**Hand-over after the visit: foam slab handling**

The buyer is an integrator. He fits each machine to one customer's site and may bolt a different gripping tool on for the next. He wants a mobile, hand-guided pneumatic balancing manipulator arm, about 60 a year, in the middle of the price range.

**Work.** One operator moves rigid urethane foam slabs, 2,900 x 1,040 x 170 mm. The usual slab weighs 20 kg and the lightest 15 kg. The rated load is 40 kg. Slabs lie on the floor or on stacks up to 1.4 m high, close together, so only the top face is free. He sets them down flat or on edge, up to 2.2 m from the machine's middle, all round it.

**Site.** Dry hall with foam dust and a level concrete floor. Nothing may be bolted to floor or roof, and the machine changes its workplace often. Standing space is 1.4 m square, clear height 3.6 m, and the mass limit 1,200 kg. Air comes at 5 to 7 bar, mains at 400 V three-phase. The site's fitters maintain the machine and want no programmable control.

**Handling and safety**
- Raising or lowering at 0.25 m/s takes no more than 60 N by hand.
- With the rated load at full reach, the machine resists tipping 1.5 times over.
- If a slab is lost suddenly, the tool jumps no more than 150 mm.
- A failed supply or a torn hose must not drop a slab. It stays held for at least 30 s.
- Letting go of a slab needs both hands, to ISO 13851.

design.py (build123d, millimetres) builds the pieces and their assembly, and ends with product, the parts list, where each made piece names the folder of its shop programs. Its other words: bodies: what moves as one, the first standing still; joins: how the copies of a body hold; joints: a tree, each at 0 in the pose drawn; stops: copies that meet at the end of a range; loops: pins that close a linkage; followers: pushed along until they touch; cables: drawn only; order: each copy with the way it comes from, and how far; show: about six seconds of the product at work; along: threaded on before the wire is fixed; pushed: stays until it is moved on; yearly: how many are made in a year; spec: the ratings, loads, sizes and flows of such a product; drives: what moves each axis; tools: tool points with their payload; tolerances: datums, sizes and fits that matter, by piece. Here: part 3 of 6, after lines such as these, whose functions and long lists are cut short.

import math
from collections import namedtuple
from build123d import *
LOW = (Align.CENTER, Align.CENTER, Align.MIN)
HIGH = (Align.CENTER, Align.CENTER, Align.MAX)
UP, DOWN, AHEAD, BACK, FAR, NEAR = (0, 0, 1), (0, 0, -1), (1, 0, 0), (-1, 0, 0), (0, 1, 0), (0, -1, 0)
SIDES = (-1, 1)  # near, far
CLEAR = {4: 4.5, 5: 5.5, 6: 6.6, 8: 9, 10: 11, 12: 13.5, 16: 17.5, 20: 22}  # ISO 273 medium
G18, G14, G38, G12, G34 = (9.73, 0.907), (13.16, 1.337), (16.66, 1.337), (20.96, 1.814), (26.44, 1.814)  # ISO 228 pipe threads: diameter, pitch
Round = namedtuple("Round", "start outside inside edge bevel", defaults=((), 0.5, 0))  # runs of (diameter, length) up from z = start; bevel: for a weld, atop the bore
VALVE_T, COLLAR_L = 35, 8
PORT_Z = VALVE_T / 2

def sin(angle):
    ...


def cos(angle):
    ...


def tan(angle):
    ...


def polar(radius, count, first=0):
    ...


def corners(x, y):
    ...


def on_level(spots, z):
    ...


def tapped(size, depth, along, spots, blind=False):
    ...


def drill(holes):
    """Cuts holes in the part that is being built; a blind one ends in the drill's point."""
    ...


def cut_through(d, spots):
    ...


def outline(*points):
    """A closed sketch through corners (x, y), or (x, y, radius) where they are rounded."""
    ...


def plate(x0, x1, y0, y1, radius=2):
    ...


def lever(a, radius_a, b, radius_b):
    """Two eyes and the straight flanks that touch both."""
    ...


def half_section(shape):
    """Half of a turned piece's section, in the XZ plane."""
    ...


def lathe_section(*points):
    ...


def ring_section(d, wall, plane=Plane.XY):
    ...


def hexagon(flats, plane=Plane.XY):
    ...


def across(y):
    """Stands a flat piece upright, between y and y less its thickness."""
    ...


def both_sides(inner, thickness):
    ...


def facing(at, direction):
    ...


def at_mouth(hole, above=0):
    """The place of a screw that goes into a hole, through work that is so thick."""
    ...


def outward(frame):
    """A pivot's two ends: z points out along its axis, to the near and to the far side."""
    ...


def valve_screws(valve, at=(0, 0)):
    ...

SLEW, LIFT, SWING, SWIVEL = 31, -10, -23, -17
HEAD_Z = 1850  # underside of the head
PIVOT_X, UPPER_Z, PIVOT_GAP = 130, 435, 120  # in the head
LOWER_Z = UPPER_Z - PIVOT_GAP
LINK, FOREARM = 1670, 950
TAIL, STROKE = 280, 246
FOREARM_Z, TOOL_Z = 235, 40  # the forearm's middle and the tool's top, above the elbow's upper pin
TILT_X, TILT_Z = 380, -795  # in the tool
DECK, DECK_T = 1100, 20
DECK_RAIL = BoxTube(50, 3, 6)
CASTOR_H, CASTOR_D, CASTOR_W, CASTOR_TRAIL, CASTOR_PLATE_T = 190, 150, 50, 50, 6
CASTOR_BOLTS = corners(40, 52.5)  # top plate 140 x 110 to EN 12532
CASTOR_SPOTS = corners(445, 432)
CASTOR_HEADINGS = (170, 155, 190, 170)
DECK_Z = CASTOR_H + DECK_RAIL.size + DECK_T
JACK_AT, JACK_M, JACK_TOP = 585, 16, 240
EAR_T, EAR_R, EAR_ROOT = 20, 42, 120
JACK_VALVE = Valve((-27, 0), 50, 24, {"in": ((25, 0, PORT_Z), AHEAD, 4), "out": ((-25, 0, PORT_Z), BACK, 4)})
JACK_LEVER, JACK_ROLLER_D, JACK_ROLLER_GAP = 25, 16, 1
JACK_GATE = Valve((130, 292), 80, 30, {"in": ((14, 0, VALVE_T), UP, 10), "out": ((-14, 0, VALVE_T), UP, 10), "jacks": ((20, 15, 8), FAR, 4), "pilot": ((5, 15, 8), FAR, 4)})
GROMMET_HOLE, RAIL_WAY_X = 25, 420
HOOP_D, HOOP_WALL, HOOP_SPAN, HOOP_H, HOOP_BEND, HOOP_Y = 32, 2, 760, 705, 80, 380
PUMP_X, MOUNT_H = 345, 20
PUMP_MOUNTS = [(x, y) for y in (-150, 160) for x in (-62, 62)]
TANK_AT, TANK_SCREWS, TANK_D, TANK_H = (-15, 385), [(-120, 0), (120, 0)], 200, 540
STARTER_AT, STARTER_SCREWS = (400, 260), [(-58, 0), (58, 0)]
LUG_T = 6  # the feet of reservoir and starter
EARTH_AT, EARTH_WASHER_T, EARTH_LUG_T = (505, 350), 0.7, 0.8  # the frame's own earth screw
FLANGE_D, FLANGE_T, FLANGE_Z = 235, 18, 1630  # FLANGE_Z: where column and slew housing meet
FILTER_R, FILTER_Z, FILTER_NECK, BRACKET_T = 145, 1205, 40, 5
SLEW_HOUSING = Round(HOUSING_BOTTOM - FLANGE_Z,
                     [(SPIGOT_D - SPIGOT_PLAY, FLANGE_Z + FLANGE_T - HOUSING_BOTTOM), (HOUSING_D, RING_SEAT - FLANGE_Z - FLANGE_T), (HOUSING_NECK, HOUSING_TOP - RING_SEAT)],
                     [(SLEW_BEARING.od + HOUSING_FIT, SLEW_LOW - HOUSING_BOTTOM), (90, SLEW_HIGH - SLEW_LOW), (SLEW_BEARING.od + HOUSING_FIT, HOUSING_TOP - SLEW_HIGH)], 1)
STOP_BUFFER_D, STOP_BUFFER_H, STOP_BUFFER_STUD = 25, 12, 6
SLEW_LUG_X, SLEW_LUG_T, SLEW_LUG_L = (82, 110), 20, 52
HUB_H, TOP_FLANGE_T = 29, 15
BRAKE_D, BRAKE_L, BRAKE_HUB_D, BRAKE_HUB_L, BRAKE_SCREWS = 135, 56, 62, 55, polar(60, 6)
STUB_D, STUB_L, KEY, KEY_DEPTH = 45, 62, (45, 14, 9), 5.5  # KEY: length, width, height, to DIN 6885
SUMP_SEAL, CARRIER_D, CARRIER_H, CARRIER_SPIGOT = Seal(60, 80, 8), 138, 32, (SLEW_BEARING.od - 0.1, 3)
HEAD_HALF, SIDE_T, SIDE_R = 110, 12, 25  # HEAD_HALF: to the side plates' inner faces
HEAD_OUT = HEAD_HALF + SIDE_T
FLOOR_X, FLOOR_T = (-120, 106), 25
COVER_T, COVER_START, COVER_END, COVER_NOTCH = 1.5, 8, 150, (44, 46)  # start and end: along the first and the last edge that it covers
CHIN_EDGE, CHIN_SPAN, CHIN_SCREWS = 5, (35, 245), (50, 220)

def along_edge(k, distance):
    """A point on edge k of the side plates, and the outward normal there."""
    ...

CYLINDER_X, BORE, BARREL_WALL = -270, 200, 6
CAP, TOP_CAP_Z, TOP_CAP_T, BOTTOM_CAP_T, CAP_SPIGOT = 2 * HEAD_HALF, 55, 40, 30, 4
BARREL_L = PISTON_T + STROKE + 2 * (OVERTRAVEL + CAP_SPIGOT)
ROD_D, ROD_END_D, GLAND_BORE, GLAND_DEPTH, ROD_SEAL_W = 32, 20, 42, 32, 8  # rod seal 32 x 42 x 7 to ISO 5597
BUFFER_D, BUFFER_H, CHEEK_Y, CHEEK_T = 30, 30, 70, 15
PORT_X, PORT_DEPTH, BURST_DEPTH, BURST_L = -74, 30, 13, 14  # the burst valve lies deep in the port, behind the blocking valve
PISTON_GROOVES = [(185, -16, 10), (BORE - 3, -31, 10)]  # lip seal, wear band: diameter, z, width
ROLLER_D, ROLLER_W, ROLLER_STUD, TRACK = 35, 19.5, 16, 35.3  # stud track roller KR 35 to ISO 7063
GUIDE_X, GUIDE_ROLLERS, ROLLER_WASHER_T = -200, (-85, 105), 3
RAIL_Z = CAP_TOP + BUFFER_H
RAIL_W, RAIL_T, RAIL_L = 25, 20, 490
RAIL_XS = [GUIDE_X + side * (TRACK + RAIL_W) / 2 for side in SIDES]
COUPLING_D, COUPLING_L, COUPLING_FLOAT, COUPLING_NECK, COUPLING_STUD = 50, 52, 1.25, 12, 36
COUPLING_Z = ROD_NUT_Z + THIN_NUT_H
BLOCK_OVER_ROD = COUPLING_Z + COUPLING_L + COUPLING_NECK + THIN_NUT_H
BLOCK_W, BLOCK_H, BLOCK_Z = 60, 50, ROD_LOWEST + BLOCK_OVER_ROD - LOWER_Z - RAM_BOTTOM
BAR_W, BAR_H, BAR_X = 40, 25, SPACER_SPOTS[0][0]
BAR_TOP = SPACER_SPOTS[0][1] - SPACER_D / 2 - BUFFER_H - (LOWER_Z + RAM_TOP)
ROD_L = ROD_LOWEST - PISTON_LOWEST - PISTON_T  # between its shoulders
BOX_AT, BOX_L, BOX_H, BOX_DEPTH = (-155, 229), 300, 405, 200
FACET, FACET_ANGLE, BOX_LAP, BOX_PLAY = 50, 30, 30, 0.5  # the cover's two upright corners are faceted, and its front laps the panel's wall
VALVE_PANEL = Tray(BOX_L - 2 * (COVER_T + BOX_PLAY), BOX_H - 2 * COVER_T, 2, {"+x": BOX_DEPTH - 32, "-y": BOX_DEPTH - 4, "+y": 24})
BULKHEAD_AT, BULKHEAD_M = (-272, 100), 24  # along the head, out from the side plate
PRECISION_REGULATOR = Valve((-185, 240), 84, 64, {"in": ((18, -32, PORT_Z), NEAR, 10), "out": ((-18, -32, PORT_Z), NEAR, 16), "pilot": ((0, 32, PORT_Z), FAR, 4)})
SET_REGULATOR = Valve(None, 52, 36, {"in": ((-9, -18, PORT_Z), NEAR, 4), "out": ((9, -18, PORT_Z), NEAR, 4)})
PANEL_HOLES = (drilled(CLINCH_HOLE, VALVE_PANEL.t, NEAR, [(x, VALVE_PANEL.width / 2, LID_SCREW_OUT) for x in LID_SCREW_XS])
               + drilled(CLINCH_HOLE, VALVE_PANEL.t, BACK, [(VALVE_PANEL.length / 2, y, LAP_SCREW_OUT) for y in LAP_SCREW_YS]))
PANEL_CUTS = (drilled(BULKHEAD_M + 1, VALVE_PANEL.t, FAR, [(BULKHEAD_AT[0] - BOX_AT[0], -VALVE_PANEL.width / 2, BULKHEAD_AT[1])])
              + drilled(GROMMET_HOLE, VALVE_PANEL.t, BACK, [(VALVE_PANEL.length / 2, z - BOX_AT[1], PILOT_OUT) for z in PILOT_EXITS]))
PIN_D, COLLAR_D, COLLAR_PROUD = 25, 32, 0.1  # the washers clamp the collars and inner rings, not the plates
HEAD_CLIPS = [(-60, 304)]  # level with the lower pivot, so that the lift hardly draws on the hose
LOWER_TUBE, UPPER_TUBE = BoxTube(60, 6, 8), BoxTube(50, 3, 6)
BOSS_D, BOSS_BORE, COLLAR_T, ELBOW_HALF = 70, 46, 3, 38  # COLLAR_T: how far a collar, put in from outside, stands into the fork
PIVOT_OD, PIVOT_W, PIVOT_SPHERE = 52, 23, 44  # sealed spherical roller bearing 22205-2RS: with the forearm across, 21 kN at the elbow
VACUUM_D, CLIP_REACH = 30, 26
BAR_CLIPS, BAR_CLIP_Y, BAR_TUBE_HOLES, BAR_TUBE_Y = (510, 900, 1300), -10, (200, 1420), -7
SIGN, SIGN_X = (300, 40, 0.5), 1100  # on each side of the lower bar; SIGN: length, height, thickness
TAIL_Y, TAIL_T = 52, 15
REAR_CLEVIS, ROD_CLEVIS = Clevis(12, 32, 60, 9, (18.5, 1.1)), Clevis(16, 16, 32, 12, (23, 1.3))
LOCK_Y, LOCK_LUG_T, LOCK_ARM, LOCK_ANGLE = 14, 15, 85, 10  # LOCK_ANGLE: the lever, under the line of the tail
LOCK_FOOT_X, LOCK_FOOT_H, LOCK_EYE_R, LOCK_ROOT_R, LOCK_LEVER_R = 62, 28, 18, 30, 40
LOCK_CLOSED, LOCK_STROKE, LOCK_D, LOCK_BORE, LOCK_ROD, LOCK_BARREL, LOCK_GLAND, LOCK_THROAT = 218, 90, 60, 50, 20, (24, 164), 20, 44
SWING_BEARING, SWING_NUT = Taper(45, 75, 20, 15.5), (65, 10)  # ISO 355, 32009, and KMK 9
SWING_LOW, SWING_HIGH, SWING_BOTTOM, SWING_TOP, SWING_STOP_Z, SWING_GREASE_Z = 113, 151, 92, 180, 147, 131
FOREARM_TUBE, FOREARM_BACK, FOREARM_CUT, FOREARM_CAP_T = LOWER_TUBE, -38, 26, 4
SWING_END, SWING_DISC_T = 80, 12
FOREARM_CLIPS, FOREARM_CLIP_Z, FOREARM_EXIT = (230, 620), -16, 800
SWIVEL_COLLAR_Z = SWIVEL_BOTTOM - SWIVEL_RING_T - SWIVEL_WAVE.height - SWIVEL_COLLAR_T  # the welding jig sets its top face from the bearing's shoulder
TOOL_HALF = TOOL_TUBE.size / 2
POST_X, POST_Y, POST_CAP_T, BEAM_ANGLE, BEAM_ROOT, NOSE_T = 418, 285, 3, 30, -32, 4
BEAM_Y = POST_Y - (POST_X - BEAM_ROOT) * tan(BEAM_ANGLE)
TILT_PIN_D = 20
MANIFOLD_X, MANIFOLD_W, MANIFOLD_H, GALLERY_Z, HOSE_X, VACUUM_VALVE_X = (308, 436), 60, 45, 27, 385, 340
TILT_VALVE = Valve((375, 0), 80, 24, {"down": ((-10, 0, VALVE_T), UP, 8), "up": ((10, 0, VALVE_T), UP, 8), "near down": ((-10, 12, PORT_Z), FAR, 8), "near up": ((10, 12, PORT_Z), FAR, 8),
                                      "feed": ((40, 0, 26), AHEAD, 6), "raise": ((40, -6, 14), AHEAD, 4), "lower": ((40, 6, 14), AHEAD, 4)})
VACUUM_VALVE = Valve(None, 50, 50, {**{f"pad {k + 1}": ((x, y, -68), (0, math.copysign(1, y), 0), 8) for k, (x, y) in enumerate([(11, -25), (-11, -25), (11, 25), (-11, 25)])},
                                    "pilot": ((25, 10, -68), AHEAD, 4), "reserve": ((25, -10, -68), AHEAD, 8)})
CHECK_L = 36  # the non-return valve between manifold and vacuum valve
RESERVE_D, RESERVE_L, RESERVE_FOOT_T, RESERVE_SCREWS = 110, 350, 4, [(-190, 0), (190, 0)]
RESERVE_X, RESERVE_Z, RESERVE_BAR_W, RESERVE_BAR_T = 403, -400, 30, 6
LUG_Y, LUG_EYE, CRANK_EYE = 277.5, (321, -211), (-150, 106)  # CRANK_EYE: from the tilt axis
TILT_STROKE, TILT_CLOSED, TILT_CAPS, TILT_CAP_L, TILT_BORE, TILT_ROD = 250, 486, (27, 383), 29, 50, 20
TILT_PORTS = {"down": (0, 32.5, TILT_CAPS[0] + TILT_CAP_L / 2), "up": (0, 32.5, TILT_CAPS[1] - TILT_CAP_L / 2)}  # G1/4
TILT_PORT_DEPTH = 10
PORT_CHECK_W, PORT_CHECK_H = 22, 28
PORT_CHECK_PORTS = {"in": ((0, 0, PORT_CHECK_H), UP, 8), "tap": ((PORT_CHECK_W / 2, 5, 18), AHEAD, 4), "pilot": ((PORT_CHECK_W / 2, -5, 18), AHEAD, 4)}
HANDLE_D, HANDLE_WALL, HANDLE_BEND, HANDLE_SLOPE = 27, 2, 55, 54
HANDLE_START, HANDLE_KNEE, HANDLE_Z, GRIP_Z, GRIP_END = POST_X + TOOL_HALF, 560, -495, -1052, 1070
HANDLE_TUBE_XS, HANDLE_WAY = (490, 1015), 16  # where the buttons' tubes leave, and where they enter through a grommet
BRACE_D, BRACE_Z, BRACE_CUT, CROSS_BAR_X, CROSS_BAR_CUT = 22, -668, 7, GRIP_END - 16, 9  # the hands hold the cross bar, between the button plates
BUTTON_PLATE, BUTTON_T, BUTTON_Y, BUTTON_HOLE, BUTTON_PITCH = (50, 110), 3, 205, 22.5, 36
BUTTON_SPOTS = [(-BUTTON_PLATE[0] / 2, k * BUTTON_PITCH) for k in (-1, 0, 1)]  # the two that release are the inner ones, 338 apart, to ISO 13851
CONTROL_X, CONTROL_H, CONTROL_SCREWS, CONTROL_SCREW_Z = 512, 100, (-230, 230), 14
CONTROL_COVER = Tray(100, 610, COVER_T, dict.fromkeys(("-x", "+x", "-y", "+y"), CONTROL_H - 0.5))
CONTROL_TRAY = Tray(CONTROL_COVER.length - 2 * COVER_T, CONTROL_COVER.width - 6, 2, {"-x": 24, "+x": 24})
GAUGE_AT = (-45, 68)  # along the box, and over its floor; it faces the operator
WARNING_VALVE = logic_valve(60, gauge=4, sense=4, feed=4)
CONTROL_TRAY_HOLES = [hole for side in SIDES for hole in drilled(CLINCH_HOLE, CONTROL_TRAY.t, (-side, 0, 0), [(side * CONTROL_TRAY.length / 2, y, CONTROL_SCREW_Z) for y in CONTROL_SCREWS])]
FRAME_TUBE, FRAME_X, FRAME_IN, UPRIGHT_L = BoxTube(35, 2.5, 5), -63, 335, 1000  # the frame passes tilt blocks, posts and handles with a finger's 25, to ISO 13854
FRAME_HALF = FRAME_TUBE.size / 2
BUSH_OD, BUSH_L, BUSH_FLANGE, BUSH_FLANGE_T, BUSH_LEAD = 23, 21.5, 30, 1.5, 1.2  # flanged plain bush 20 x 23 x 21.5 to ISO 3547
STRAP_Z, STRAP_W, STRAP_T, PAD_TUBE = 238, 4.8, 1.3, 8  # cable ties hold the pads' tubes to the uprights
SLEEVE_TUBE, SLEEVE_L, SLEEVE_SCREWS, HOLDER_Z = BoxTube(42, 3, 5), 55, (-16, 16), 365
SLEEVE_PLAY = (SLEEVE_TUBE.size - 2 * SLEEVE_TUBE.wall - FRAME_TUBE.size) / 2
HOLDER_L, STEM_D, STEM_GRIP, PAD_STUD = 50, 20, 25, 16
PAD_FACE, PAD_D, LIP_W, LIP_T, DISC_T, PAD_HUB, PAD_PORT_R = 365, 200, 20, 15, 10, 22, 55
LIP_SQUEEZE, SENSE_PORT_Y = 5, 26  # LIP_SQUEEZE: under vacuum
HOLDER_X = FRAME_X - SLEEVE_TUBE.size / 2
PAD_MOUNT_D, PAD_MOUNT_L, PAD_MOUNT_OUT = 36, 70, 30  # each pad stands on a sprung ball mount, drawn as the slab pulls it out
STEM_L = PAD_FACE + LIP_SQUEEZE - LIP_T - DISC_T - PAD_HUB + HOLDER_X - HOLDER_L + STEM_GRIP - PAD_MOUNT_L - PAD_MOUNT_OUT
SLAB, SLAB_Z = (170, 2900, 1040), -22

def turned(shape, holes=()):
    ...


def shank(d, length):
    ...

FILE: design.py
def make_grommet(panel):
    return turned(Round(-panel - 2, [(GROMMET_HOLE + 3, 2), (GROMMET_HOLE, panel), (GROMMET_HOLE + 5, 2)], [(19, panel + 4)]))


def make_handle_grommet():
    """As it lies in the handle's round wall; the handle runs along x."""
    lip, along = 1.5, Plane.YZ
    with BuildPart(mode=Mode.PRIVATE) as wall:
        extrude(ring_section(HANDLE_D, HANDLE_WALL, along), HANDLE_WAY, both=True)
        cut_through(HANDLE_WAY, [(0, 0)])
    with BuildPart() as grommet:
        extrude(ring_section(HANDLE_D + 2 * lip, HANDLE_WALL + 2 * lip, along), HANDLE_WAY, both=True)
        extrude(ring_section(HANDLE_WAY + 3, 3.5), -HANDLE_D, mode=Mode.INTERSECT)
        add(wall.part, mode=Mode.SUBTRACT)
    return grommet.part


def make_square_plug(tube):
    inside = tube.size - 2 * tube.wall + 0.06
    with BuildPart() as plug:
        extrude(plate(-tube.size / 2, tube.size / 2, -tube.size / 2, tube.size / 2, tube.radius), 4, dir=UP)
        extrude(plate(-inside / 2, inside / 2, -inside / 2, inside / 2, tube.radius - tube.wall), 12, dir=DOWN)
    return plug.part


def make_round_plug():
    return turned(Round(-12, [(HANDLE_D - 2 * HANDLE_WALL + 0.08, 12), (HANDLE_D, 4)], edge=1))


def make_arm_sign():
    length, height, thickness = SIGN
    with BuildPart() as sign:
        extrude(plate(-length / 2, length / 2, -height / 2, height / 2, 3), thickness, dir=UP)
    return sign.part


# ================================================================== bought pieces: bearings, seals and buffers

def raceway(bearing):
    """The cup's inside radius at its back and at its mouth."""
    mouth = bearing.od / 2 - 2.5
    return mouth - bearing.cup * tan(15), mouth


def make_taper_cup(bearing):
    back, mouth = raceway(bearing)
    with BuildPart() as cup:
        revolve(lathe_section((back, 0), (bearing.od / 2, 0, 1), (bearing.od / 2, bearing.cup), (mouth, bearing.cup)), Axis.Z)
    return cup.part


def make_taper_cone(bearing):
    """The inner ring with its rollers and cage, drawn as the cone that they fill; the cage stands 2 proud of the cup."""
    (back, mouth), bore = raceway(bearing), bearing.bore / 2
    with BuildPart() as cone:
        revolve(lathe_section((bore, 0.5), (bore + 4, 0.5), (bore + 4, 2), (back + 2 * tan(15) - 0.04, 2), (mouth - 0.04, bearing.cup),
                              (mouth - 0.04, bearing.cup + 2), (bore + 8, bearing.cup + 2), (bore + 8, bearing.width), (bore, bearing.width, 1)), Axis.Z)
    return cone.part


def make_pivot_inner_ring():
    with BuildPart() as ring:
        revolve(lathe_section((PIN_D / 2, 0), (PIVOT_OD / 2, 0), (PIVOT_OD / 2, PIVOT_W), (PIN_D / 2, PIVOT_W)), Axis.Z)
        with Locations((0, 0, PIVOT_W / 2)):  # with its rollers
            Sphere(PIVOT_SPHERE / 2, mode=Mode.INTERSECT)
    return ring.part


def make_pivot_outer_ring():
    with BuildPart() as ring:
        revolve(lathe_section((PIN_D / 2, 0), (PIVOT_OD / 2, 0, 1), (PIVOT_OD / 2, PIVOT_W, 1), (PIN_D / 2, PIVOT_W)), Axis.Z)
        with Locations((0, 0, PIVOT_W / 2)):
            Sphere(PIVOT_SPHERE / 2 + 0.05, mode=Mode.SUBTRACT)
    return ring.part


def make_roller_stud():
    return turned(Round(-32.5, [(ROLLER_STUD, 32.5), (27, 0.7), (20, ROLLER_W - 2.7), (27, 2)], edge=0.2))


def make_roller_ring():
    return turned(Round(0.8, [(ROLLER_D, 18)], [(20.1, ROLLER_W - 2.9), (27.2, 1.4)], 0.3))


def make_tilt_bush():
    with BuildPart() as bush:
        with Locations((0, 0, BUSH_FLANGE_T - BUSH_L)):
            Cylinder(BUSH_OD / 2 + 0.04, BUSH_L, align=LOW)
        chamfer(bush.edges().filter_by(GeomType.CIRCLE).sort_by(Axis.Z)[0], BUSH_LEAD, BUSH_LEAD * tan(30), reference=bush.faces().filter_by(GeomType.CYLINDER)[0])
        Cylinder(BUSH_FLANGE / 2, BUSH_FLANGE_T, align=LOW)
        Cylinder(TILT_PIN_D / 2, 3 * BUSH_L, mode=Mode.SUBTRACT)
        rims = bush.edges().filter_by(GeomType.CIRCLE)
        chamfer(rims.group_by(Axis.Z)[-1].sort_by(SortBy.RADIUS)[0], 0.3 * BUSH_FLANGE_T)
        fillet(rims.group_by(Axis.Z)[-1].sort_by(SortBy.RADIUS)[-1], 0.2 * BUSH_FLANGE_T)
    return bush.part


def make_shaft_seal(size):
    r, h, w = size.bore / 2, (size.od - size.bore) / 2, size.width
    ring = [(0.93, 0), (1, 0.1), (1, 0.9), (0.93, 1), (0.76, 1), (0.72, 0.95), (0.72, 0.28)]
    lip = [(0.3, 0.28), (0.25, 0.42), (0.3, 0.56), (0.3, 0.76), (0.36, 0.8), (0.36, 0.88), (0.3, 0.95), (0.23, 0.95), (0, 0.72), (0.205, 0.28), (0.22, 0)]
    with BuildPart() as seal:
        with BuildSketch(Plane.XZ):
            with BuildLine():
                Polyline(*[(r + a * h, b * w) for a, b in ring], *[(r + a * w, b * w) for a, b in lip], close=True)
            make_face()
            with Locations((r + 0.34 * w, 0.66 * w)):
                Circle(0.07 * w)  # garter spring
        revolve(axis=Axis.Z)
    return seal.part


def make_lip_seal(inner, outer, width):
    """A U-cup that opens toward +z, with its lips as they stand free."""
    a, b, flare = inner / 2, outer / 2, 0.04 * (outer - inner)
    with BuildPart() as seal:
        revolve(lathe_section((a, 0), (b, 0), (b + flare, width), (b - 0.3 * (b - a), width), ((a + b) / 2, 0.45 * width), (a + 0.3 * (b - a), width), (a - flare, width)), Axis.Z)
    return seal.part


def make_wear_band():
    d, _, width = PISTON_GROOVES[1]
    with BuildPart() as band:
        extrude(ring_section(BORE - 0.06, (BORE - 0.06 - d) / 2), width - 0.2)
        Box(BORE, 2, 3 * width, align=(Align.MIN, Align.CENTER, Align.CENTER), mode=Mode.SUBTRACT)
    return band.part


def make_o_ring(bore, cord):
    with BuildPart() as ring:
        Torus((bore + cord) / 2, cord / 2)
    return ring.part


def make_buffer():
    return turned(Round(-20, [(8, 20), (BUFFER_D, BUFFER_H)], edge=1))


def make_stop_buffer():
    return turned(Round(-STOP_BUFFER_STUD, [(6, STOP_BUFFER_STUD), (STOP_BUFFER_D, STOP_BUFFER_H)]))


def make_grease_cap():
    spigot, depth, r = SWING_BEARING.od / 2 + 0.02, SWING_BOTTOM - SWING_END + 4, SWING_BEARING.od / 2 - 1
    with BuildPart() as cap:
        revolve(lathe_section((0, -depth), (r, -depth, 3), (r, -1), (spigot, 0), (spigot, 3.5), (r + 0.6, 4), (r, 4), (r, 0), (r - 1, -1), (r - 1, 1 - depth, 2), (0, 1 - depth)), Axis.Z)
    return cap.part


def make_coupling_case():
    """From the face that meets the rod's nut; the stud's head floats in its chamber."""
    r, head, neck = COUPLING_D / 2, 17 + COUPLING_FLOAT, ROD_END_D / 2 + 2 * COUPLING_FLOAT
    with BuildPart() as case:
        extrude(hexagon(30), 20)
        revolve(lathe_section((0, 18), (r, 18, 2), (r, COUPLING_L, 2), (neck, COUPLING_L), (neck, COUPLING_L - 8), (head, COUPLING_L - 8), (head, COUPLING_L - 22), (0, COUPLING_L - 22)), Axis.Z)
        Cylinder(ROD_END_D / 2, 25, align=LOW, mode=Mode.SUBTRACT)
    return case.part


def make_coupling_stud():
    with BuildPart() as stud:
        revolve(half_section(Round(COUPLING_L - 22, [(34, 14), (ROD_END_D, 8 + COUPLING_NECK + COUPLING_STUD)], edge=1)), Axis.Z)
        extrude(hexagon(22, Plane.XY.offset(COUPLING_L + 2)), COUPLING_NECK - 5)
    return stud.part


def make_mount_body():
    """From the stem's shoulder; its spring is not drawn."""
    with BuildPart() as body:
        revolve(half_section(Round(0, [(PAD_MOUNT_D, PAD_MOUNT_L)], edge=2)), Axis.Z)
        Cylinder(PAD_STUD / 2, 18, align=LOW, mode=Mode.SUBTRACT)
        with Locations((0, 0, 22)):
            Cylinder(14, PAD_MOUNT_L - 36, align=LOW, mode=Mode.SUBTRACT)
            Cylinder(10, PAD_MOUNT_L, align=LOW, mode=Mode.SUBTRACT)
    return body.part


def make_mount_plunger():
    with BuildPart() as plunger:
        revolve(half_section(Round(PAD_MOUNT_L - 22, [(27.9, 8), (19.9, 14 + PAD_MOUNT_OUT), (PAD_STUD, 15)])), Axis.Z)
        extrude(hexagon(27, Plane.XY.offset(PAD_MOUNT_L + PAD_MOUNT_OUT)), -8)  # the ball's socket
    return plunger.part


def make_pump_mount():
    return turned(Round(-18, [(8, 18), (30, MOUNT_H), (8, 18)]))


# ================================================================== bought pieces: castors and jacks

CASTOR_AXLE = (-CASTOR_TRAIL, 0, CASTOR_D / 2 - CASTOR_H)


def make_castor_plate():
    with BuildPart() as top:
        extrude(plate(-55, 55, -70, 70, 10), CASTOR_PLATE_T, dir=DOWN)
        cut_through(CLEAR[10], CASTOR_BOLTS)
        revolve(half_section(Round(-26, [(22, 3.8), (14, 12.2), (76, 10)])), Axis.Z)  # upper race and king pin
    return top.part


def make_castor_fork():
    x, _, z = CASTOR_AXLE
    with BuildPart() as fork:
        with BuildSketch(Plane.XZ):
            add(outline((40, -18), (-42, -18), (x - 16, z, 12), (x - 8, z - 18, 8), (x + 16, z - 12, 8), (40, -34)))
        extrude(amount=33, both=True)
        with Locations((0, 0, -22)):
            Box(300, 58, 200, align=HIGH, mode=Mode.SUBTRACT)
        revolve(half_section(Round(-22, [(84, 11.9)])), Axis.Z)  # lower race
        cut_through(14.2, [(0, 0)])
        with Locations(Pos(CASTOR_AXLE) * Rot(90, 0, 0)):
            Cylinder(6, 84)
        for end in outward(Pos(CASTOR_AXLE)):
            extrude(hexagon(19, Plane(end * Pos(0, 0, 33))), 8)
    return fork.part


def make_castor_hub():
    return turned(Round(-28.8, [(28, 10.8), (CASTOR_D - 36, 36), (28, 10.8)], [(12.2, 57.6)], 3))


def make_castor_tyre():
    with BuildPart() as tyre:
        extrude(ring_section(CASTOR_D, 17.98), CASTOR_W / 2, both=True)
        fillet(tyre.edges().filter_by(GeomType.CIRCLE).group_by(SortBy.RADIUS)[-1], 8)
    return tyre.part


def make_jack():
    with BuildPart() as jack:
        revolve(lathe_section((0, 0), (40, 0), (40, 5), (16, 18), (9, 24), (JACK_M / 2, 35), (JACK_M / 2, JACK_TOP - 1), (JACK_M / 2 - 1, JACK_TOP), (0, JACK_TOP)), Axis.Z)
        extrude(hexagon(24, Plane.XY.offset(25)), 10)
    return jack.part


# ================================================================== bought pieces: air and vacuum

def push_in(ports):
    """Adds a push-in collar at each port."""
    for at, direction, tube in ports.values():
        with Locations(facing(at, direction)):
            Cylinder(tube / 2 + 2.5, COLLAR_L, align=LOW)
            Cylinder(tube / 2, COLLAR_L, align=LOW, mode=Mode.SUBTRACT)


def valve_block(valve):
    extrude(plate(-valve.length / 2, valve.length / 2, -valve.width / 2, valve.width / 2, 3), VALVE_T, dir=UP)
    cut_through(CLEAR[5], valve_screws(valve))
    push_in(valve.ports)


def make_valve(valve):
    with BuildPart() as body:
        valve_block(valve)
    return body.part


def make_jack_valve():
    """Its lever reaches along -y, and holds the roller just over the jack's end."""
    high = JACK_TOP - CASTOR_H + JACK_ROLLER_GAP + JACK_ROLLER_D / 2
    with BuildPart() as valve:
        valve_block(JACK_VALVE)
        Box(16, 16, high + 8, align=LOW)  # head
        with BuildSketch(Plane.YZ.offset(9)):
            add(lever((0, high), 6, (-JACK_LEVER, high), 4))
        extrude(amount=3)
        for y, d, start, end in ((0, 6, 0, 9), (-JACK_LEVER, 4, 0, 9), (-JACK_LEVER, JACK_ROLLER_D, -4, 4)):  # shaft, axle, roller
            with Locations(facing((start, y, high), AHEAD)):
                Cylinder(d / 2, end - start, align=LOW)
    return valve.part


def make_knob_valve(valve):
    """A valve with a setting knob on its top."""
    with BuildPart() as body:
        valve_block(valve)
        with Locations((-3, 0, VALVE_T)):
            Cylinder(9, 16, align=LOW)
    return body.part


def make_warning_valve():
    with BuildPart() as valve:
        valve_block(WARNING_VALVE)
        with Locations(facing((18, -WARNING_VALVE.width / 2, PORT_Z), NEAR)):
            Cylinder(8, 28, align=LOW)  # whistle
    return valve.part


def make_port_check():
    """A banjo on a tilt cylinder's port; its poppet and pilot piston are not drawn."""
    with BuildPart() as valve:
        revolve(shank(G14[0], 8), Axis.Z)
        extrude(hexagon(17), 6)
        extrude(Plane.XY.offset(6) * plate(-PORT_CHECK_W / 2, PORT_CHECK_W / 2, -PORT_CHECK_W / 2, PORT_CHECK_W / 2, 1), PORT_CHECK_H - 6, dir=UP)
        with Locations(facing((-PORT_CHECK_W / 2, 0, 18), BACK)):
            Cylinder(5, 10, align=LOW)  # the throttle's needle
        push_in(PORT_CHECK_PORTS)
    return valve.part


def make_precision_regulator():
    with BuildPart() as regulator:
        valve_block(PRECISION_REGULATOR)
        revolve(half_section(Round(VALVE_T, [(60, 30), (36, 16)], edge=3)), Axis.Z)  # diaphragm housing
    return regulator.part


def make_set_regulator():
    with BuildPart() as regulator:
        valve_block(SET_REGULATOR)
        revolve(half_section(Round(VALVE_T, [(12, 5), (28, 14)], edge=1)), Axis.Z)  # gauge
        with Locations(facing((0, SET_REGULATOR.width / 2, PORT_Z), FAR)):
            Cylinder(14, 36, align=LOW)  # knob
    return regulator.part


FILTER_PORTS = {"in": ((0, -27, -30), NEAR, 10), "out": ((0, 27, -30), FAR, 10)}


def make_filter_body():
    with BuildPart() as body:
        extrude(plate(-27, 27, -27, 27, 6), 58, dir=DOWN)
        revolve(half_section(Round(0, [(FILTER_NECK, 14), (24, 20)])), Axis.Z)
        revolve(half_section(Round(-165, [(10, 25), (42, 82)], edge=3)), Axis.Z)  # bowl and drain
        with Locations(facing((-27, 0, -30), BACK)):
            Cylinder(21, 24, align=LOW)  # gauge
        push_in(FILTER_PORTS)
    return body.part


def make_filter_knob():
    with BuildPart() as knob:
        revolve(half_section(Round(14, [(36, 54)], edge=3)), Axis.Z)
        Cylinder(12, 34, align=LOW, mode=Mode.SUBTRACT)
    return knob.part


def ferrule(z):
    """The section of the sleeve that is crimped over the vacuum hose's end."""
    return half_section(Round(z, [(VACUUM_D + 3, 30)], [(VACUUM_D - 10, 2), (VACUUM_D, 28)], 0.3))


def make_hose_tail(thread=9):
    """A G1/2 hose tail: its thread points down."""
    with BuildPart() as tail:
        revolve(half_section(Round(-thread, [(G12[0], thread), (VACUUM_D - 8, 40)])), Axis.Z)
        revolve(ferrule(8), Axis.Z)
        extrude(hexagon(27), 8)
        cut_through(13, [(0, 0)])
    return tail.part


BULKHEAD_PORTS = {"in": ((0, 0, 16), UP, 16)}
BULKHEAD_L, ELBOW_OUT, ELBOW_L, PORT_BORE = 65, 24, 50, 13
BLOCKING_PORTS = {"pilot": ((-14, 0, ELBOW_OUT), BACK, 4)}


def make_bulkhead():
    with BuildPart() as union:
        revolve(half_section(Round(-BULKHEAD_L, [(32, 22), (22, BULKHEAD_L - 22), (BULKHEAD_M, 16)], edge=1)), Axis.Z)
        extrude(hexagon(30), -9)
        cut_through(PORT_BORE, [(0, 0)])
        push_in(BULKHEAD_PORTS)
    return union.part


def make_blocking_valve():
    """A banjo on the cylinder's port; its poppet is not drawn."""
    with BuildPart() as valve:
        revolve(half_section(Round(-12, [(G12[0], 12), (30, ELBOW_OUT + 16)], edge=1)), Axis.Z)
        extrude(hexagon(24, Plane.XY.offset(ELBOW_OUT + 16)), 6)
        with Locations(facing((0, 0, ELBOW_OUT), AHEAD)):
            Cylinder(12, ELBOW_L, align=LOW)
            Cylinder(PORT_BORE / 2, ELBOW_L, align=LOW, mode=Mode.SUBTRACT)
        with Locations((0, 0, -12)):
            Cylinder(PORT_BORE / 2, ELBOW_OUT + 18, align=LOW, mode=Mode.SUBTRACT)
        push_in(BLOCKING_PORTS)
    return valve.part


def make_burst_valve():
    """A threaded cartridge; its sprung plate is not drawn."""
    with BuildPart() as valve:
        revolve(shank(G12[0], BURST_L), Axis.Z)
        extrude(hexagon(12), -BURST_L, mode=Mode.SUBTRACT)
    return valve.part


PAD_ELBOW_PORTS, SENSE_ELBOW_PORTS = {"in": ((8, 0, 17), AHEAD, PAD_TUBE)}, {"out": ((8, 0, 17), AHEAD, 4)}


def make_push_in_elbow(thread, flats, ports):
    (at, way, tube), = ports.values()
    with BuildPart() as elbow:
        revolve(half_section(Round(-7, [(thread[0], 7), (flats - 2, 25)])), Axis.Z)
        extrude(hexagon(flats), 6)
        with Locations(facing((0, 0, at[2]), way)):
            Cylinder(tube / 2 + 2.5, at[0], align=LOW)
        push_in(ports)
    return elbow.part


def make_socket_plug(d):
    with BuildPart() as plug:
        revolve(half_section(Round(-8, [(d, 8), (14, 3)])), Axis.Z)
        extrude(hexagon(5, Plane.XY.offset(3)), -5, mode=Mode.SUBTRACT)
    return plug.part


def make_screw_in(thread, flats, length, head):
    """A plug or silencer: a hexagon on a pipe thread."""
    with BuildPart() as plug:
        revolve(shank(thread[0], length), Axis.Z)
        extrude(hexagon(flats), head)
    return plug.part


def make_grease_nipple():
    with BuildPart() as nipple:
        revolve(half_section(Round(-6, [(10, 6), (5, 9), (6.5, 3)], edge=0.6)), Axis.Z)
        extrude(hexagon(11), 4)
    return nipple.part


def make_check_valve():
    """Its poppet is not drawn."""
    with BuildPart() as valve:
        revolve(half_section(Round(-CHECK_L, [(25, CHECK_L), (G12[0], 9)])), Axis.Z)
        extrude(hexagon(27), -12)
        cut_through(PORT_BORE, [(0, 0)])
        drill(tapped(G12, 11, UP, [(0, 0, -CHECK_L)]))
    return valve.part


RESERVE_AXIS = RESERVE_D / 2 + RESERVE_FOOT_T - 1
RESERVE_PORTS = {"in": ((0, 1 - RESERVE_D / 2, RESERVE_AXIS), NEAR, 8)}


def make_tool_reserve():
    reach, half = RESERVE_SCREWS[1][0] + 10, RESERVE_L / 2
    with BuildPart() as tank:
        extrude(plate(-reach, reach, -RESERVE_BAR_W / 2, RESERVE_BAR_W / 2, 6), RESERVE_FOOT_T, dir=UP)
        cut_through(CLEAR[6], RESERVE_SCREWS)
        revolve(Pos(0, 0, RESERVE_AXIS) * outline((-half, 0), (half, 0), (half, RESERVE_D / 2, 30), (-half, RESERVE_D / 2, 30)), Axis((0, 0, RESERVE_AXIS), AHEAD))
        push_in(RESERVE_PORTS)
    return tank.part


def make_vacuum_valve():
    with BuildPart() as valve:
        revolve(half_section(Round(-45, [(22, 45 - CHECK_L), (G12[0], 9)])), Axis.Z)
        extrude(hexagon(27, Plane.XY.offset(-CHECK_L)), CHECK_L - 45)
        with Locations((0, 0, -45)):
            Box(VACUUM_VALVE.length, VACUUM_VALVE.width, 45, align=HIGH)
        for at, way, tube in VACUUM_VALVE.ports.values():
            if tube == PAD_TUBE:
                extrude(hexagon(17, Plane(at, z_dir=way)), 5)  # the stop that shuts when this tube tears
        push_in(VACUUM_VALVE.ports)
    return valve.part


def make_vacuum_bowl():
    return turned(Round(-188, [(45, 98)], edge=4))


BUTTON_PORTS = {"out": ((-5.4, 0, -30), DOWN, 4), "near": ((2.7, -4.7, -30), DOWN, 4), "far": ((2.7, 4.7, -30), DOWN, 4)}  # the feed runs through, between near and far


def make_button(head, height):
    with BuildPart() as button:
        revolve(half_section(Round(-30, [(21.8, 14), (22, 16), (28, 5), (head, height)], edge=1)), Axis.Z)
        push_in(BUTTON_PORTS)
    return button.part


TRIM_PORTS = {"in": ((0, -18, -35), NEAR, 4), "out": ((0, 18, -35), FAR, 4)}


def make_trim_regulator():
    with BuildPart() as regulator:
        Box(36, 36, 50, align=HIGH)
        revolve(half_section(Round(0, [(30, 9), (26, 14)], edge=1)), Axis.Z)
        push_in(TRIM_PORTS)
    return regulator.part


GAUGE_D = 49  # outside diameter of the case
GAUGE_DEPTH = 27.5  # depth of the case
GAUGE_TD = 13.16  # thread diameter
GAUGE_PITCH = 1.337  # thread pitch
GAUGE_TL = 13  # length of the stud with its tip
GAUGE_TIP = 2  # length of the tip that centres the washer
GAUGE_TIPD = 5  # diameter of the tip
GAUGE_SW = 14  # across the spanner flats
GAUGE_NECK = 8  # from the thread's shoulder to the back of the case
GAUGE_REST = -135  # pointer at zero, anticlockwise from the top
GAUGE_READS = 108  # the pointer's turn at -0.4 bar
GAUGE_UNION_L = 18
GAUGE_PORTS = {"in": ((0, 0, -GAUGE_UNION_L), DOWN, 4)}


def make_gauge_stem():
    down, up = (Align.CENTER, Align.CENTER, Align.MAX), (Align.CENTER, Align.CENTER, Align.MIN)
    with BuildPart() as stem:
        Box(GAUGE_SW, GAUGE_SW, GAUGE_NECK, align=up)  # the spanner flats
        Cylinder(GAUGE_TD / 2, GAUGE_TL - GAUGE_TIP, align=down)
        chamfer(stem.edges().group_by(Axis.Z)[0], GAUGE_PITCH / 2)
        Cylinder(GAUGE_TIPD / 2, GAUGE_TL, align=down)
        Cylinder(GAUGE_TIPD / 4, GAUGE_TL + 2, align=down, mode=Mode.SUBTRACT)
    return stem.part


def make_gauge_case():
    up = (Align.CENTER, Align.CENTER, Align.MIN)
    with BuildPart() as case:
        with Locations((0, 0, GAUGE_NECK)):
            Cylinder(GAUGE_D / 2 - 1, GAUGE_DEPTH, align=up)
        fillet(case.edges().group_by(Axis.Z)[0], 2)
        with Locations((0, 0, GAUGE_NECK + GAUGE_DEPTH - 6)):
            Cylinder(GAUGE_D / 2, 6, align=up)  # the ring that holds the window
        fillet(case.edges().group_by(Axis.Z)[-1], 0.9)
        with Locations((0, 0, GAUGE_NECK + GAUGE_DEPTH - 5)):
            Cylinder(GAUGE_D / 2 - 2.5, 5, align=up, mode=Mode.SUBTRACT)
    return case.part


def make_gauge_dial():
    with BuildPart() as dial:
        with BuildSketch(Plane.XY.offset(GAUGE_NECK + GAUGE_DEPTH - 5)):
            Circle(GAUGE_D / 2 - 2.6)
            with PolarLocations(GAUGE_D * 0.385, 51, -45, 270, endpoint=True):
                Rectangle(GAUGE_D * 0.03, GAUGE_D * 0.005, mode=Mode.SUBTRACT)
            with PolarLocations(GAUGE_D * 0.37, 11, -45, 270, endpoint=True):
                Rectangle(GAUGE_D * 0.06, GAUGE_D * 0.012, mode=Mode.SUBTRACT)
        extrude(amount=0.5)
    return dial.part


def make_gauge_pointer():
    with BuildPart() as pointer:
        with BuildSketch(Plane.XY.offset(GAUGE_NECK + GAUGE_DEPTH - 4.3)):
            Circle(GAUGE_D * 0.05)
            with Locations(Location((0, 0, 0), (0, 0, GAUGE_REST))):
                Polygon((-GAUGE_D * 0.025, -GAUGE_D * 0.13), (GAUGE_D * 0.025, -GAUGE_D * 0.13), (GAUGE_D * 0.004, GAUGE_D * 0.36), (-GAUGE_D * 0.004, GAUGE_D * 0.36), align=None)
        extrude(amount=0.5)
    return pointer.part


def make_gauge_union():
    with BuildPart() as union:
        extrude(hexagon(17), -GAUGE_UNION_L)
        Cylinder(G14[0] / 2, 13, align=HIGH, mode=Mode.SUBTRACT)
        push_in(GAUGE_PORTS)
    return union.part


BRAKE_PORTS = {"in": ((*polar(48, 1, 30)[0], -BRAKE_L), DOWN, 4)}


def make_brake_case():
    """From the seal carrier's end; springs, piston and discs are not drawn."""
    (spigot, high), bore, r = CARRIER_SPIGOT, BRAKE_HUB_D / 2 + 0.1, BRAKE_D / 2
    with BuildPart() as case:
        revolve(lathe_section((bore, high), (spigot / 2 - 0.5, high), (spigot / 2, high - 0.5), (spigot / 2, 0), (r, 0), (r, -BRAKE_L, 2), (bore, -BRAKE_L)), Axis.Z)
        cut_through(CLEAR[6], BRAKE_SCREWS)
        push_in(BRAKE_PORTS)
    return case.part


def make_brake_hub():
    _, width, height = KEY
    with BuildPart() as hub:
        revolve(half_section(Round(-BRAKE_HUB_L, [(BRAKE_HUB_D, BRAKE_HUB_L)], [(STUB_D, BRAKE_HUB_L)])), Axis.Z)
        Box(STUB_D / 2 - KEY_DEPTH + height + 0.3, width + 0.02, BRAKE_HUB_L, align=(Align.MIN, Align.CENTER, Align.MAX), mode=Mode.SUBTRACT)  # keyway
    return hub.part


def fork(clevis, z, throat, ear):
    """Adds a fork of this outline."""
    extrude(Plane.XZ * ear, clevis.width / 2, both=True)
    with Locations((0, 0, z)):
        Box(4 * clevis.width, clevis.slot, 2 * throat, mode=Mode.SUBTRACT)
    with Locations(Pos(0, 0, z) * Rot(90, 0, 0)):
        Cylinder(clevis.pin / 2, clevis.width, mode=Mode.SUBTRACT)


TILT_TIE_RODS = corners(23.25, 23.25)

def make_tilt_cylinder_caps():
    rear, front = TILT_CAPS
    with BuildPart() as caps:
        fork(REAR_CLEVIS, 0, 16, outline((-32, rear), (-32, 16), (0, -19, 12), (32, 16), (32, rear)))
        for z in (rear, front - TILT_CAP_L):
            extrude(Plane.XY.offset(z) * plate(-32.5, 32.5, -32.5, 32.5, 7), TILT_CAP_L, dir=UP)
        with Locations(*on_level(TILT_TIE_RODS, rear)):
            Cylinder(3.5, front - rear, align=LOW)  # tie rods
        with Locations((0, 0, front)):
            Cylinder(20, 14, align=LOW)
            Cylinder(TILT_ROD / 2 + 0.05, 2 * TILT_CAP_L, mode=Mode.SUBTRACT)
        with Locations(*[facing(at, NEAR) for at in TILT_PORTS.values()]):
            Cylinder(G14[0] / 2, TILT_PORT_DEPTH, align=LOW, mode=Mode.SUBTRACT)
    return caps.part


def make_tilt_cylinder_barrel():
    with BuildPart() as barrel:
        with BuildSketch(Plane.XY.offset(TILT_CAPS[0] + TILT_CAP_L)):
            Circle(TILT_BORE / 2 + 4)
            Circle(TILT_BORE / 2, mode=Mode.SUBTRACT)
            with Locations(*TILT_TIE_RODS):
                Circle(6.5)
                Circle(3.6, mode=Mode.SUBTRACT)
        extrude(amount=TILT_CAPS[1] - TILT_CAPS[0] - 2 * TILT_CAP_L)
    return barrel.part


def make_tilt_cylinder_rod():
    start = TILT_CAPS[0] + TILT_CAP_L
    piston = TILT_CAPS[1] - TILT_CAP_L - start - TILT_STROKE
    with BuildPart() as rod:
        revolve(half_section(Round(start, [(TILT_BORE - 0.1, piston), (TILT_ROD, TILT_CLOSED - 64 - start - piston), (26, 26)])), Axis.Z)
        extrude(hexagon(24, Plane.XY.offset(TILT_CLOSED - 72)), 8)
        fork(ROD_CLEVIS, TILT_CLOSED, 32, outline((-16, TILT_CLOSED - 40), (16, TILT_CLOSED - 40), (16, TILT_CLOSED + 17, 14), (-16, TILT_CLOSED + 17, 14)))
    return rod.part


def make_speed_lock_body():
    low, high = LOCK_BARREL
    with BuildPart() as body:
        fork(ROD_CLEVIS, 0, low - 2, outline((-16, low), (-16, -17, 14), (16, -17, 14), (16, low)))
        revolve(half_section(Round(low, [(LOCK_D, high - low)], edge=2)), Axis.Z)
        with Locations((0, 0, low + 6)):
            Cylinder(LOCK_BORE / 2, high - LOCK_GLAND - low - 6, align=LOW, mode=Mode.SUBTRACT)
            Cylinder(LOCK_ROD / 2 + 0.05, high, align=LOW, mode=Mode.SUBTRACT)
    return body.part


def make_speed_lock_rod():
    """Its valves and oil are not drawn."""
    start, base = LOCK_BARREL[0] + 6, LOCK_CLOSED - LOCK_THROAT - 8
    piston = LOCK_BARREL[1] - LOCK_GLAND - start - LOCK_STROKE
    with BuildPart() as rod:
        revolve(half_section(Round(start, [(LOCK_BORE - 0.1, piston), (LOCK_ROD, base + 1 - start - piston)])), Axis.Z)
        fork(ROD_CLEVIS, LOCK_CLOSED, LOCK_THROAT, outline((-16, base), (16, base), (16, LOCK_CLOSED + 17, 14), (-16, LOCK_CLOSED + 17, 14)))
    return rod.part


PUMP_AXIS, PUMP_FOOT_T, PUMP_INLET, TERMINAL_GLAND = 90, 8, (-30, 20, 250), (55, -170, 198)


def pump_feet(y):
    extrude(plate(-76, 76, y - 16, y + 16, 6), PUMP_FOOT_T, dir=UP)
    cut_through(CLEAR[8], [spot for spot in PUMP_MOUNTS if spot[1] == y])


def make_pump_motor():
    shaft = Pos(0, 0, PUMP_AXIS) * Rot(-90, 0, 0)
    with BuildPart() as motor:
        pump_feet(PUMP_MOUNTS[0][1])
        with Locations((0, PUMP_MOUNTS[0][1], 0)):
            Box(70, 32, 30, align=LOW)
        revolve(shaft * lathe_section((0, -330), (72, -330, 12), (90, -305, 20), (90, -240), (74, -240), (74, -75), (88, -75), (88, -55), (0, -55)), Axis((0, 0, PUMP_AXIS), FAR))
        with Locations(*[shaft * Rot(0, 0, angle) * Pos(79, 0, -158) for angle in range(-200, 21, 20)]):
            Box(16, 3, 168)  # fins
        for row in range(-4, 5):  # the fan cowl's grille
            reach = math.sqrt(60 ** 2 - (13 * row) ** 2) - 5
            with Locations(*[(side * (reach / 2 + 4), -330, PUMP_AXIS + 13 * row) for side in SIDES]):
                Box(reach, 40, 7, mode=Mode.SUBTRACT)
        extrude(Plane.XY.offset(PUMP_AXIS + 70) * plate(-35, 45, -220, -120, 8), 60, dir=UP)  # terminal box
        with Locations(facing(TERMINAL_GLAND, BACK)):
            Cylinder(11, 12, align=LOW)
    return motor.part


PUMP_PORTS = {"tank": ((PUMP_INLET[0] - 32, PUMP_INLET[1], 215), BACK, 16)}


def make_pump_body():
    x, y, z = PUMP_INLET
    with BuildPart() as pump:
        pump_feet(PUMP_MOUNTS[2][1])
        extrude(plate(-70, 70, -55, 146, 12), 170, dir=UP)
        extrude(plate(60, 175, -55, 140, 12), 225, dir=UP)  # oil separator
        fillet(pump.edges().group_by(Axis.Z)[-1], 8)
        revolve(Pos(x, y, 0) * half_section(Round(170, [(68, z - 170)], edge=3)), Axis((x, y, 0), UP))  # check valve
        with Locations(PUMP_INLET):
            Cylinder(G34[0] / 2, 14, align=HIGH, mode=Mode.SUBTRACT)
        push_in(PUMP_PORTS)
    return pump.part


REGULATOR_H = 55


def make_vacuum_regulator():
    """It throttles the hose to -0.4 bar, and leaves the reservoir at the pump's -0.9."""
    with BuildPart() as regulator:
        revolve(half_section(Round(-12, [(G34[0], 12), (34, 12), (40, REGULATOR_H - 12), (VACUUM_D - 8, 50)], edge=1)), Axis.Z)
        extrude(hexagon(36), 10)
        revolve(ferrule(REGULATOR_H), Axis.Z)
        with Locations(facing((0, 0, 33), FAR)):
            Cylinder(17, 34, align=LOW)  # diaphragm
            Cylinder(11, 52, align=LOW)  # knob
    return regulator.part


def make_pump_filter():
    return turned(Round(0, [(62, 85)], edge=6))


TANK_PORTS = {"in": ((TANK_D / 2 - 1, 0, 170), AHEAD, 16)}


def make_vacuum_tank():
    reach = TANK_SCREWS[1][0] + 15
    with BuildPart() as tank:
        extrude(plate(-reach, reach, -20, 20, 8), LUG_T, dir=UP)
        cut_through(CLEAR[8], TANK_SCREWS)
        revolve(lathe_section((0, 0), (TANK_D / 2, 0), (TANK_D / 2, TANK_H, 60), (0, TANK_H)), Axis.Z)
        with Locations((0, 0, TANK_H)):
            Cylinder(G14[0] / 2, 12, align=HIGH, mode=Mode.SUBTRACT)
        push_in(TANK_PORTS)
    return tank.part


def make_vacuum_alarm():
    with BuildPart() as alarm:
        revolve(shank(G14[0], 10), Axis.Z)
        extrude(hexagon(19), 10)
        revolve(half_section(Round(10, [(64, 60), (40, 30)], edge=4)), Axis.Z)  # horn and lamp
    return alarm.part


STARTER_GLANDS, EARTH_GLAND = [(-20, 0, 140), (20, 0, 140)], (56, 0, 60)


def make_starter():
    with BuildPart() as starter:
        extrude(plate(-70, 70, -15, 15, 6), LUG_T, dir=UP)
        cut_through(CLEAR[8], STARTER_SCREWS)
        extrude(plate(-44, 44, -40, 40, 8), 125, dir=UP)
        with Locations(*STARTER_GLANDS):
            Cylinder(10, 15, align=HIGH)
        with Locations(facing(EARTH_GLAND, BACK)):
            Cylinder(7, 13, align=LOW)
        with Locations(*[facing((x, 40, 75), FAR) for x in (-18, 18)]):
            Cylinder(12, 8, align=LOW)  # on and off
    return starter.part


def make_foam_slab():
    with BuildPart() as slab:
        Box(*SLAB, align=(Align.MAX, Align.CENTER, Align.CENTER))
    return slab.part


# ================================================================== places

WORLD, FLIP = Location(), Rot(180, 0, 0)
HEAD = Pos(0, 0, HEAD_Z) * Rot(0, 0, SLEW)
HOUSING = Pos(0, 0, FLANGE_Z) * Rot(0, 0, SLEW)
LOWER, UPPER = (HEAD * Pos(PIVOT_X, 0, z) * Rot(0, -LIFT, 0) for z in (LOWER_Z, UPPER_Z))
RAM = -TAIL * sin(LIFT)  # the carriage's height over the lower pivot
CARRIAGE = HEAD * Pos(0, 0, LOWER_Z + RAM)
TOP_CAP = HEAD * Pos(CYLINDER_X, 0, TOP_CAP_Z)
BOTTOM_CAP = TOP_CAP * Pos(0, 0, -BARREL_L)
ROD = CARRIAGE * Pos(CYLINDER_X, 0, BLOCK_Z - BLOCK_OVER_ROD - ROD_L)
COUPLING = ROD * Pos(0, 0, ROD_L + COUPLING_Z)
BLOCK = CARRIAGE * Pos(CYLINDER_X, 0, BLOCK_Z + BLOCK_H / 2)
BAR = CARRIAGE * Pos(BAR_X, 0, BAR_TOP - BAR_H / 2)
PANEL = HEAD * across(-HEAD_OUT) * Pos(*BOX_AT)
VALVES = HEAD * across(-HEAD_OUT - VALVE_PANEL.t)
BOX_FACE = HEAD * Pos(BOX_AT[0] - BOX_PLAY, -HEAD_OUT - BOX_DEPTH, BOX_AT[1])
BOX_COVER, BOX_LID = BOX_FACE * Rot(-90, 0, 0), BOX_FACE * Pos(0, 0, VALVE_PANEL.width / 2)
BULKHEAD = PANEL * at_mouth(PANEL_CUTS[0]) * FLIP
CYLINDER_PORT = TOP_CAP * Plane((-CAP / 2, 0, TOP_CAP_T / 2), x_dir=DOWN, z_dir=BACK).location
CARRIER = HOUSING * Pos(0, 0, SLEW_HOUSING.start)
BRAKE = CARRIER * Pos(0, 0, -CARRIER_H)
LOCK_FOOT = HEAD * Pos(LOCK_FOOT_X, 0, FLOOR_T) * across(LOCK_Y + LOCK_LUG_T / 2)
LOCK_LEVER = LOWER * Rot(0, -LOCK_ANGLE, 0) * across(LOCK_Y + LOCK_LUG_T / 2)
LOCK_EYE = Vector(LOCK_FOOT_X, LOCK_Y, FLOOR_T + LOCK_FOOT_H)
LOCK_SPAN = Vector(PIVOT_X - LOCK_ARM * cos(LIFT + LOCK_ANGLE), LOCK_Y, LOWER_Z - LOCK_ARM * sin(LIFT + LOCK_ANGLE)) - LOCK_EYE
LOCK = HEAD * Plane(LOCK_EYE, x_dir=Vector(FAR).cross(LOCK_SPAN), z_dir=LOCK_SPAN).location
LOCK_PINS = [LOCK * Pos(0, -ROD_CLEVIS.width / 2, z) * Rot(-90, 0, 0) for z in (0, LOCK_SPAN.length)]
SLEW_LUG = HEAD * Pos(0, 0, -TOP_FLANGE_T) * across(SLEW_LUG_T / 2)
CHIN_START, CHIN_NORMAL = along_edge(CHIN_EDGE, 0)
CHIN = HEAD * Plane((CHIN_START.X, 0, CHIN_START.Y), x_dir=(CHIN_NORMAL.Y, 0, -CHIN_NORMAL.X), z_dir=(CHIN_NORMAL.X, 0, CHIN_NORMAL.Y)).location
ELBOW = HEAD * Pos(PIVOT_X + LINK * cos(LIFT), 0, UPPER_Z + LINK * sin(LIFT))
SWING_STOP = ELBOW * Pos(0, 0, SWING_STOP_Z)
ARM = ELBOW * Rot(0, 0, SWING)
ARM_TUBE = ARM * Pos(0, 0, FOREARM_Z)
ARM_CAP = ARM_TUBE * facing((FOREARM_BACK, 0, 0), BACK)
TIP = ARM * Pos(FOREARM, 0, TOOL_Z)
TOOL = TIP * Rot(0, 0, SWIVEL)
SWIVEL_COLLAR = TOOL * Pos(0, 0, SWIVEL_COLLAR_Z) * Rot(0, 0, -90)
RESERVE = TOOL * Plane((RESERVE_X, 0, RESERVE_Z), x_dir=FAR, z_dir=BACK).location
BEAMS = [TOOL * Pos(BEAM_ROOT, side * BEAM_Y, -TOOL_HALF) * Rot(0, 0, side * BEAM_ANGLE) for side in SIDES]
CROSS_BEAM = TOOL * Pos(POST_X, 0, -TOOL_HALF) * Rot(0, 0, 90)
TILT_VALVE_AT = BEAMS[1] * Pos(*TILT_VALVE.at, -TOOL_HALF) * FLIP
VACUUM_VALVE_AT = TOOL * Pos(VACUUM_VALVE_X, 0, 0)
CONTROL = TOOL * Pos(CONTROL_X, 0, HANDLE_Z + HANDLE_D / 2)
CONTROL_LID = CONTROL * Pos(0, 0, CONTROL_H) * Rot(0, 180, 0)
LOGIC = CONTROL * Pos(0, 0, CONTROL_TRAY.t)
GAUGE = CONTROL * Plane((CONTROL_COVER.length / 2, *GAUGE_AT), x_dir=FAR, z_dir=AHEAD).location
GAUGE_UNION = GAUGE * Pos(0, 0, -COVER_T)
TRIM = CONTROL * Pos(0, 0, CONTROL_H - COVER_T)
BUTTON_PLATES = [TOOL * Pos(CROSS_BAR_X - BRACE_D / 2, side * BUTTON_Y, GRIP_Z - BUTTON_T / 2) for side in SIDES]
BUTTONS = [place * Pos(x, y, BUTTON_T) for place in BUTTON_PLATES for x, y in BUTTON_SPOTS]
STOP, GRIP, NEAR_RELEASE, FAR_RELEASE, TILT_UP, TILT_DOWN = BUTTONS
PADS = TOOL * Pos(TILT_X, 0, TILT_Z)
TILT_SPAN = Vector(TILT_X + CRANK_EYE[0] - LUG_EYE[0], 0, TILT_Z + CRANK_EYE[1] - LUG_EYE[1])
TILT_OUT = TILT_SPAN.length - TILT_CLOSED
TILT_CYLINDERS = [TOOL * Plane((LUG_EYE[0], side * LUG_Y, LUG_EYE[1]), x_dir=Vector(0, -side, 0).cross(TILT_SPAN), z_dir=TILT_SPAN).location for side in SIDES]
REAR_PINS, ROD_PINS = ([cylinder * Pos(0, -clevis.width / 2, z) * Rot(-90, 0, 0) for cylinder in TILT_CYLINDERS] for clevis, z in ((REAR_CLEVIS, 0), (ROD_CLEVIS, TILT_SPAN.length)))
PORT_CHECKS = [cylinder * Plane(at, x_dir=way, z_dir=FAR).location for cylinder in TILT_CYLINDERS for at, way in zip(TILT_PORTS.values(), (UP, DOWN))]
TILT_ENDS = outward(PADS)
FRAME_Y = FRAME_IN + FRAME_HALF
HOLDERS = [(side, z) for side in SIDES for z in (HOLDER_Z, -HOLDER_Z)]
SLEEVES = [PADS * Plane((FRAME_X, side * (FRAME_Y + SLEEVE_PLAY), z), x_dir=(0, 0, -side), z_dir=BACK).location for side, z in HOLDERS]
STEMS = [PADS * Plane((HOLDER_X, side * (FRAME_Y + SLEEVE_PLAY), z), x_dir=(0, 0, -z), z_dir=BACK).location for side, z in HOLDERS]
PAD_MOUNTS = [stem * Pos(0, 0, HOLDER_L - STEM_GRIP + STEM_L) for stem in STEMS]
PAD_PLATES = [mount * Pos(0, 0, PAD_MOUNT_L + PAD_MOUNT_OUT) for mount in PAD_MOUNTS]
STRAPS = [PADS * Pos(FRAME_X, side * FRAME_Y, math.copysign(STRAP_Z, z)) for side, z in HOLDERS]
PAD_ELBOWS = [pad * Pos(PAD_PORT_R, 0, PAD_HUB) * FLIP for pad in PAD_PLATES]
SENSE_ELBOWS = [pad * Pos(PAD_PORT_R, SENSE_PORT_Y, PAD_HUB) * FLIP for pad in PAD_PLATES]
DECK_RAILS = [Rot(0, 0, 90 * k) * Pos(0, (DECK_RAIL.size - DECK) / 2, CASTOR_H + DECK_RAIL.size / 2) for k in range(4)]
EARS = [Pos(x, y, CASTOR_H - EAR_T) * Rot(0, 0, math.degrees(math.atan2(y, x))) for x, y in corners(JACK_AT, JACK_AT)]
JACK_VALVES = [ear * Pos(*JACK_VALVE.at, EAR_T) * Rot(0, 0, 90) for ear in EARS]
GATE = Pos(*JACK_GATE.at, DECK_Z)
CASTORS = [Pos(x, y, CASTOR_H) for x, y in CASTOR_SPOTS]
FORKS = [castor * Rot(0, 0, angle) for castor, angle in zip(CASTORS, CASTOR_HEADINGS)]
WHEELS = [fork * Pos(CASTOR_AXLE) * Rot(90, 0, 0) for fork in FORKS]
HOOP_FEET = [Pos(side * HOOP_SPAN / 2, HOOP_Y, DECK_Z) for side in SIDES]
FILTER = Pos(-FILTER_R, 0, FILTER_Z)
PUMP, TANK, STARTER = Pos(PUMP_X, 0, DECK_Z + MOUNT_H), Pos(*TANK_AT, DECK_Z), Pos(*STARTER_AT, DECK_Z)
EARTH = Pos(*EARTH_AT, DECK_Z) * Rot(0, 0, -90)
SIDE_PLATES = [HEAD * place for place in both_sides(HEAD_HALF, SIDE_T)]
RAILS = [HEAD * Plane((x, side * (HEAD_HALF - RAIL_T / 2), RAIL_Z), x_dir=UP, z_dir=(0, -side, 0)).location for side in SIDES for x in RAIL_XS]
PIVOTS = [(LOWER, HEAD_HALF), (UPPER, HEAD_HALF), (LOWER * Pos(LINK, 0, 0), ELBOW_HALF), (UPPER * Pos(LINK, 0, 0), ELBOW_HALF)]
PIVOT_FACES = [end * Pos(0, 0, half) for frame, half in PIVOTS for end in outward(frame)]
GUIDES = [end * Pos(0, 0, CHEEK_Y) for z in GUIDE_ROLLERS for end in outward(CARRIAGE * Pos(GUIDE_X, 0, z))]
TAILS = [end * Pos(0, 0, TAIL_Y) for end in outward(LOWER * Pos(-TAIL, 0, 0))]
ROLLERS = [face * Pos(0, 0, CHEEK_T + ROLLER_WASHER_T) for face in GUIDES] + [face * Pos(0, 0, TAIL_T) for face in TAILS]
CLIPS = ([HEAD * Pos(x, HEAD_OUT, z) * Rot(-90, 0, 180) for x, z in HEAD_CLIPS] + [LOWER * Pos(x, BAR_CLIP_Y, -LOWER_TUBE.size / 2) * Rot(0, 180, 0) for x in BAR_CLIPS]
         + [ARM_TUBE * Pos(x, FOREARM_TUBE.size / 2, FOREARM_CLIP_Z) * Rot(-90, 0, 180) for x in FOREARM_CLIPS])
SIGNS = [end * Pos(0, 0, LOWER_TUBE.size / 2) for end in outward(LOWER * Pos(SIGN_X, 0, 0))]


def through_sides(frame, spots, half):
    """Screws that come in from the near side, then those from the far side."""
    return [outward(frame * Pos(x, 0, z))[k] * Pos(0, 0, half) for k in (0, 1) for x, z in spots]


def screwed(frames, holes, above=0):
    return [frame * at_mouth(hole, above) for frame in frames for hole in holes]


def both_mouths(frame, hole):
    return [frame * at_mouth(hole), frame * at_mouth(hole, -hole.depth) * FLIP]


def opposed(frame, high, low):
    """A pair of taper roller bearings, their cups on the shoulders at these heights."""
    return [frame * Pos(0, 0, high), frame * Pos(0, 0, low) * FLIP]


def placed(piece, places):
    return [place * piece for place in places]


def spots_on(frame, spots, z=0):
    return [frame * Pos(x, y, z) for x, y in spots]


CLINCH_NUTS = [place * FLIP for place in screwed([PANEL], PANEL_HOLES, -VALVE_PANEL.t) + screwed([CONTROL], CONTROL_TRAY_HOLES, -CONTROL_TRAY.t)]
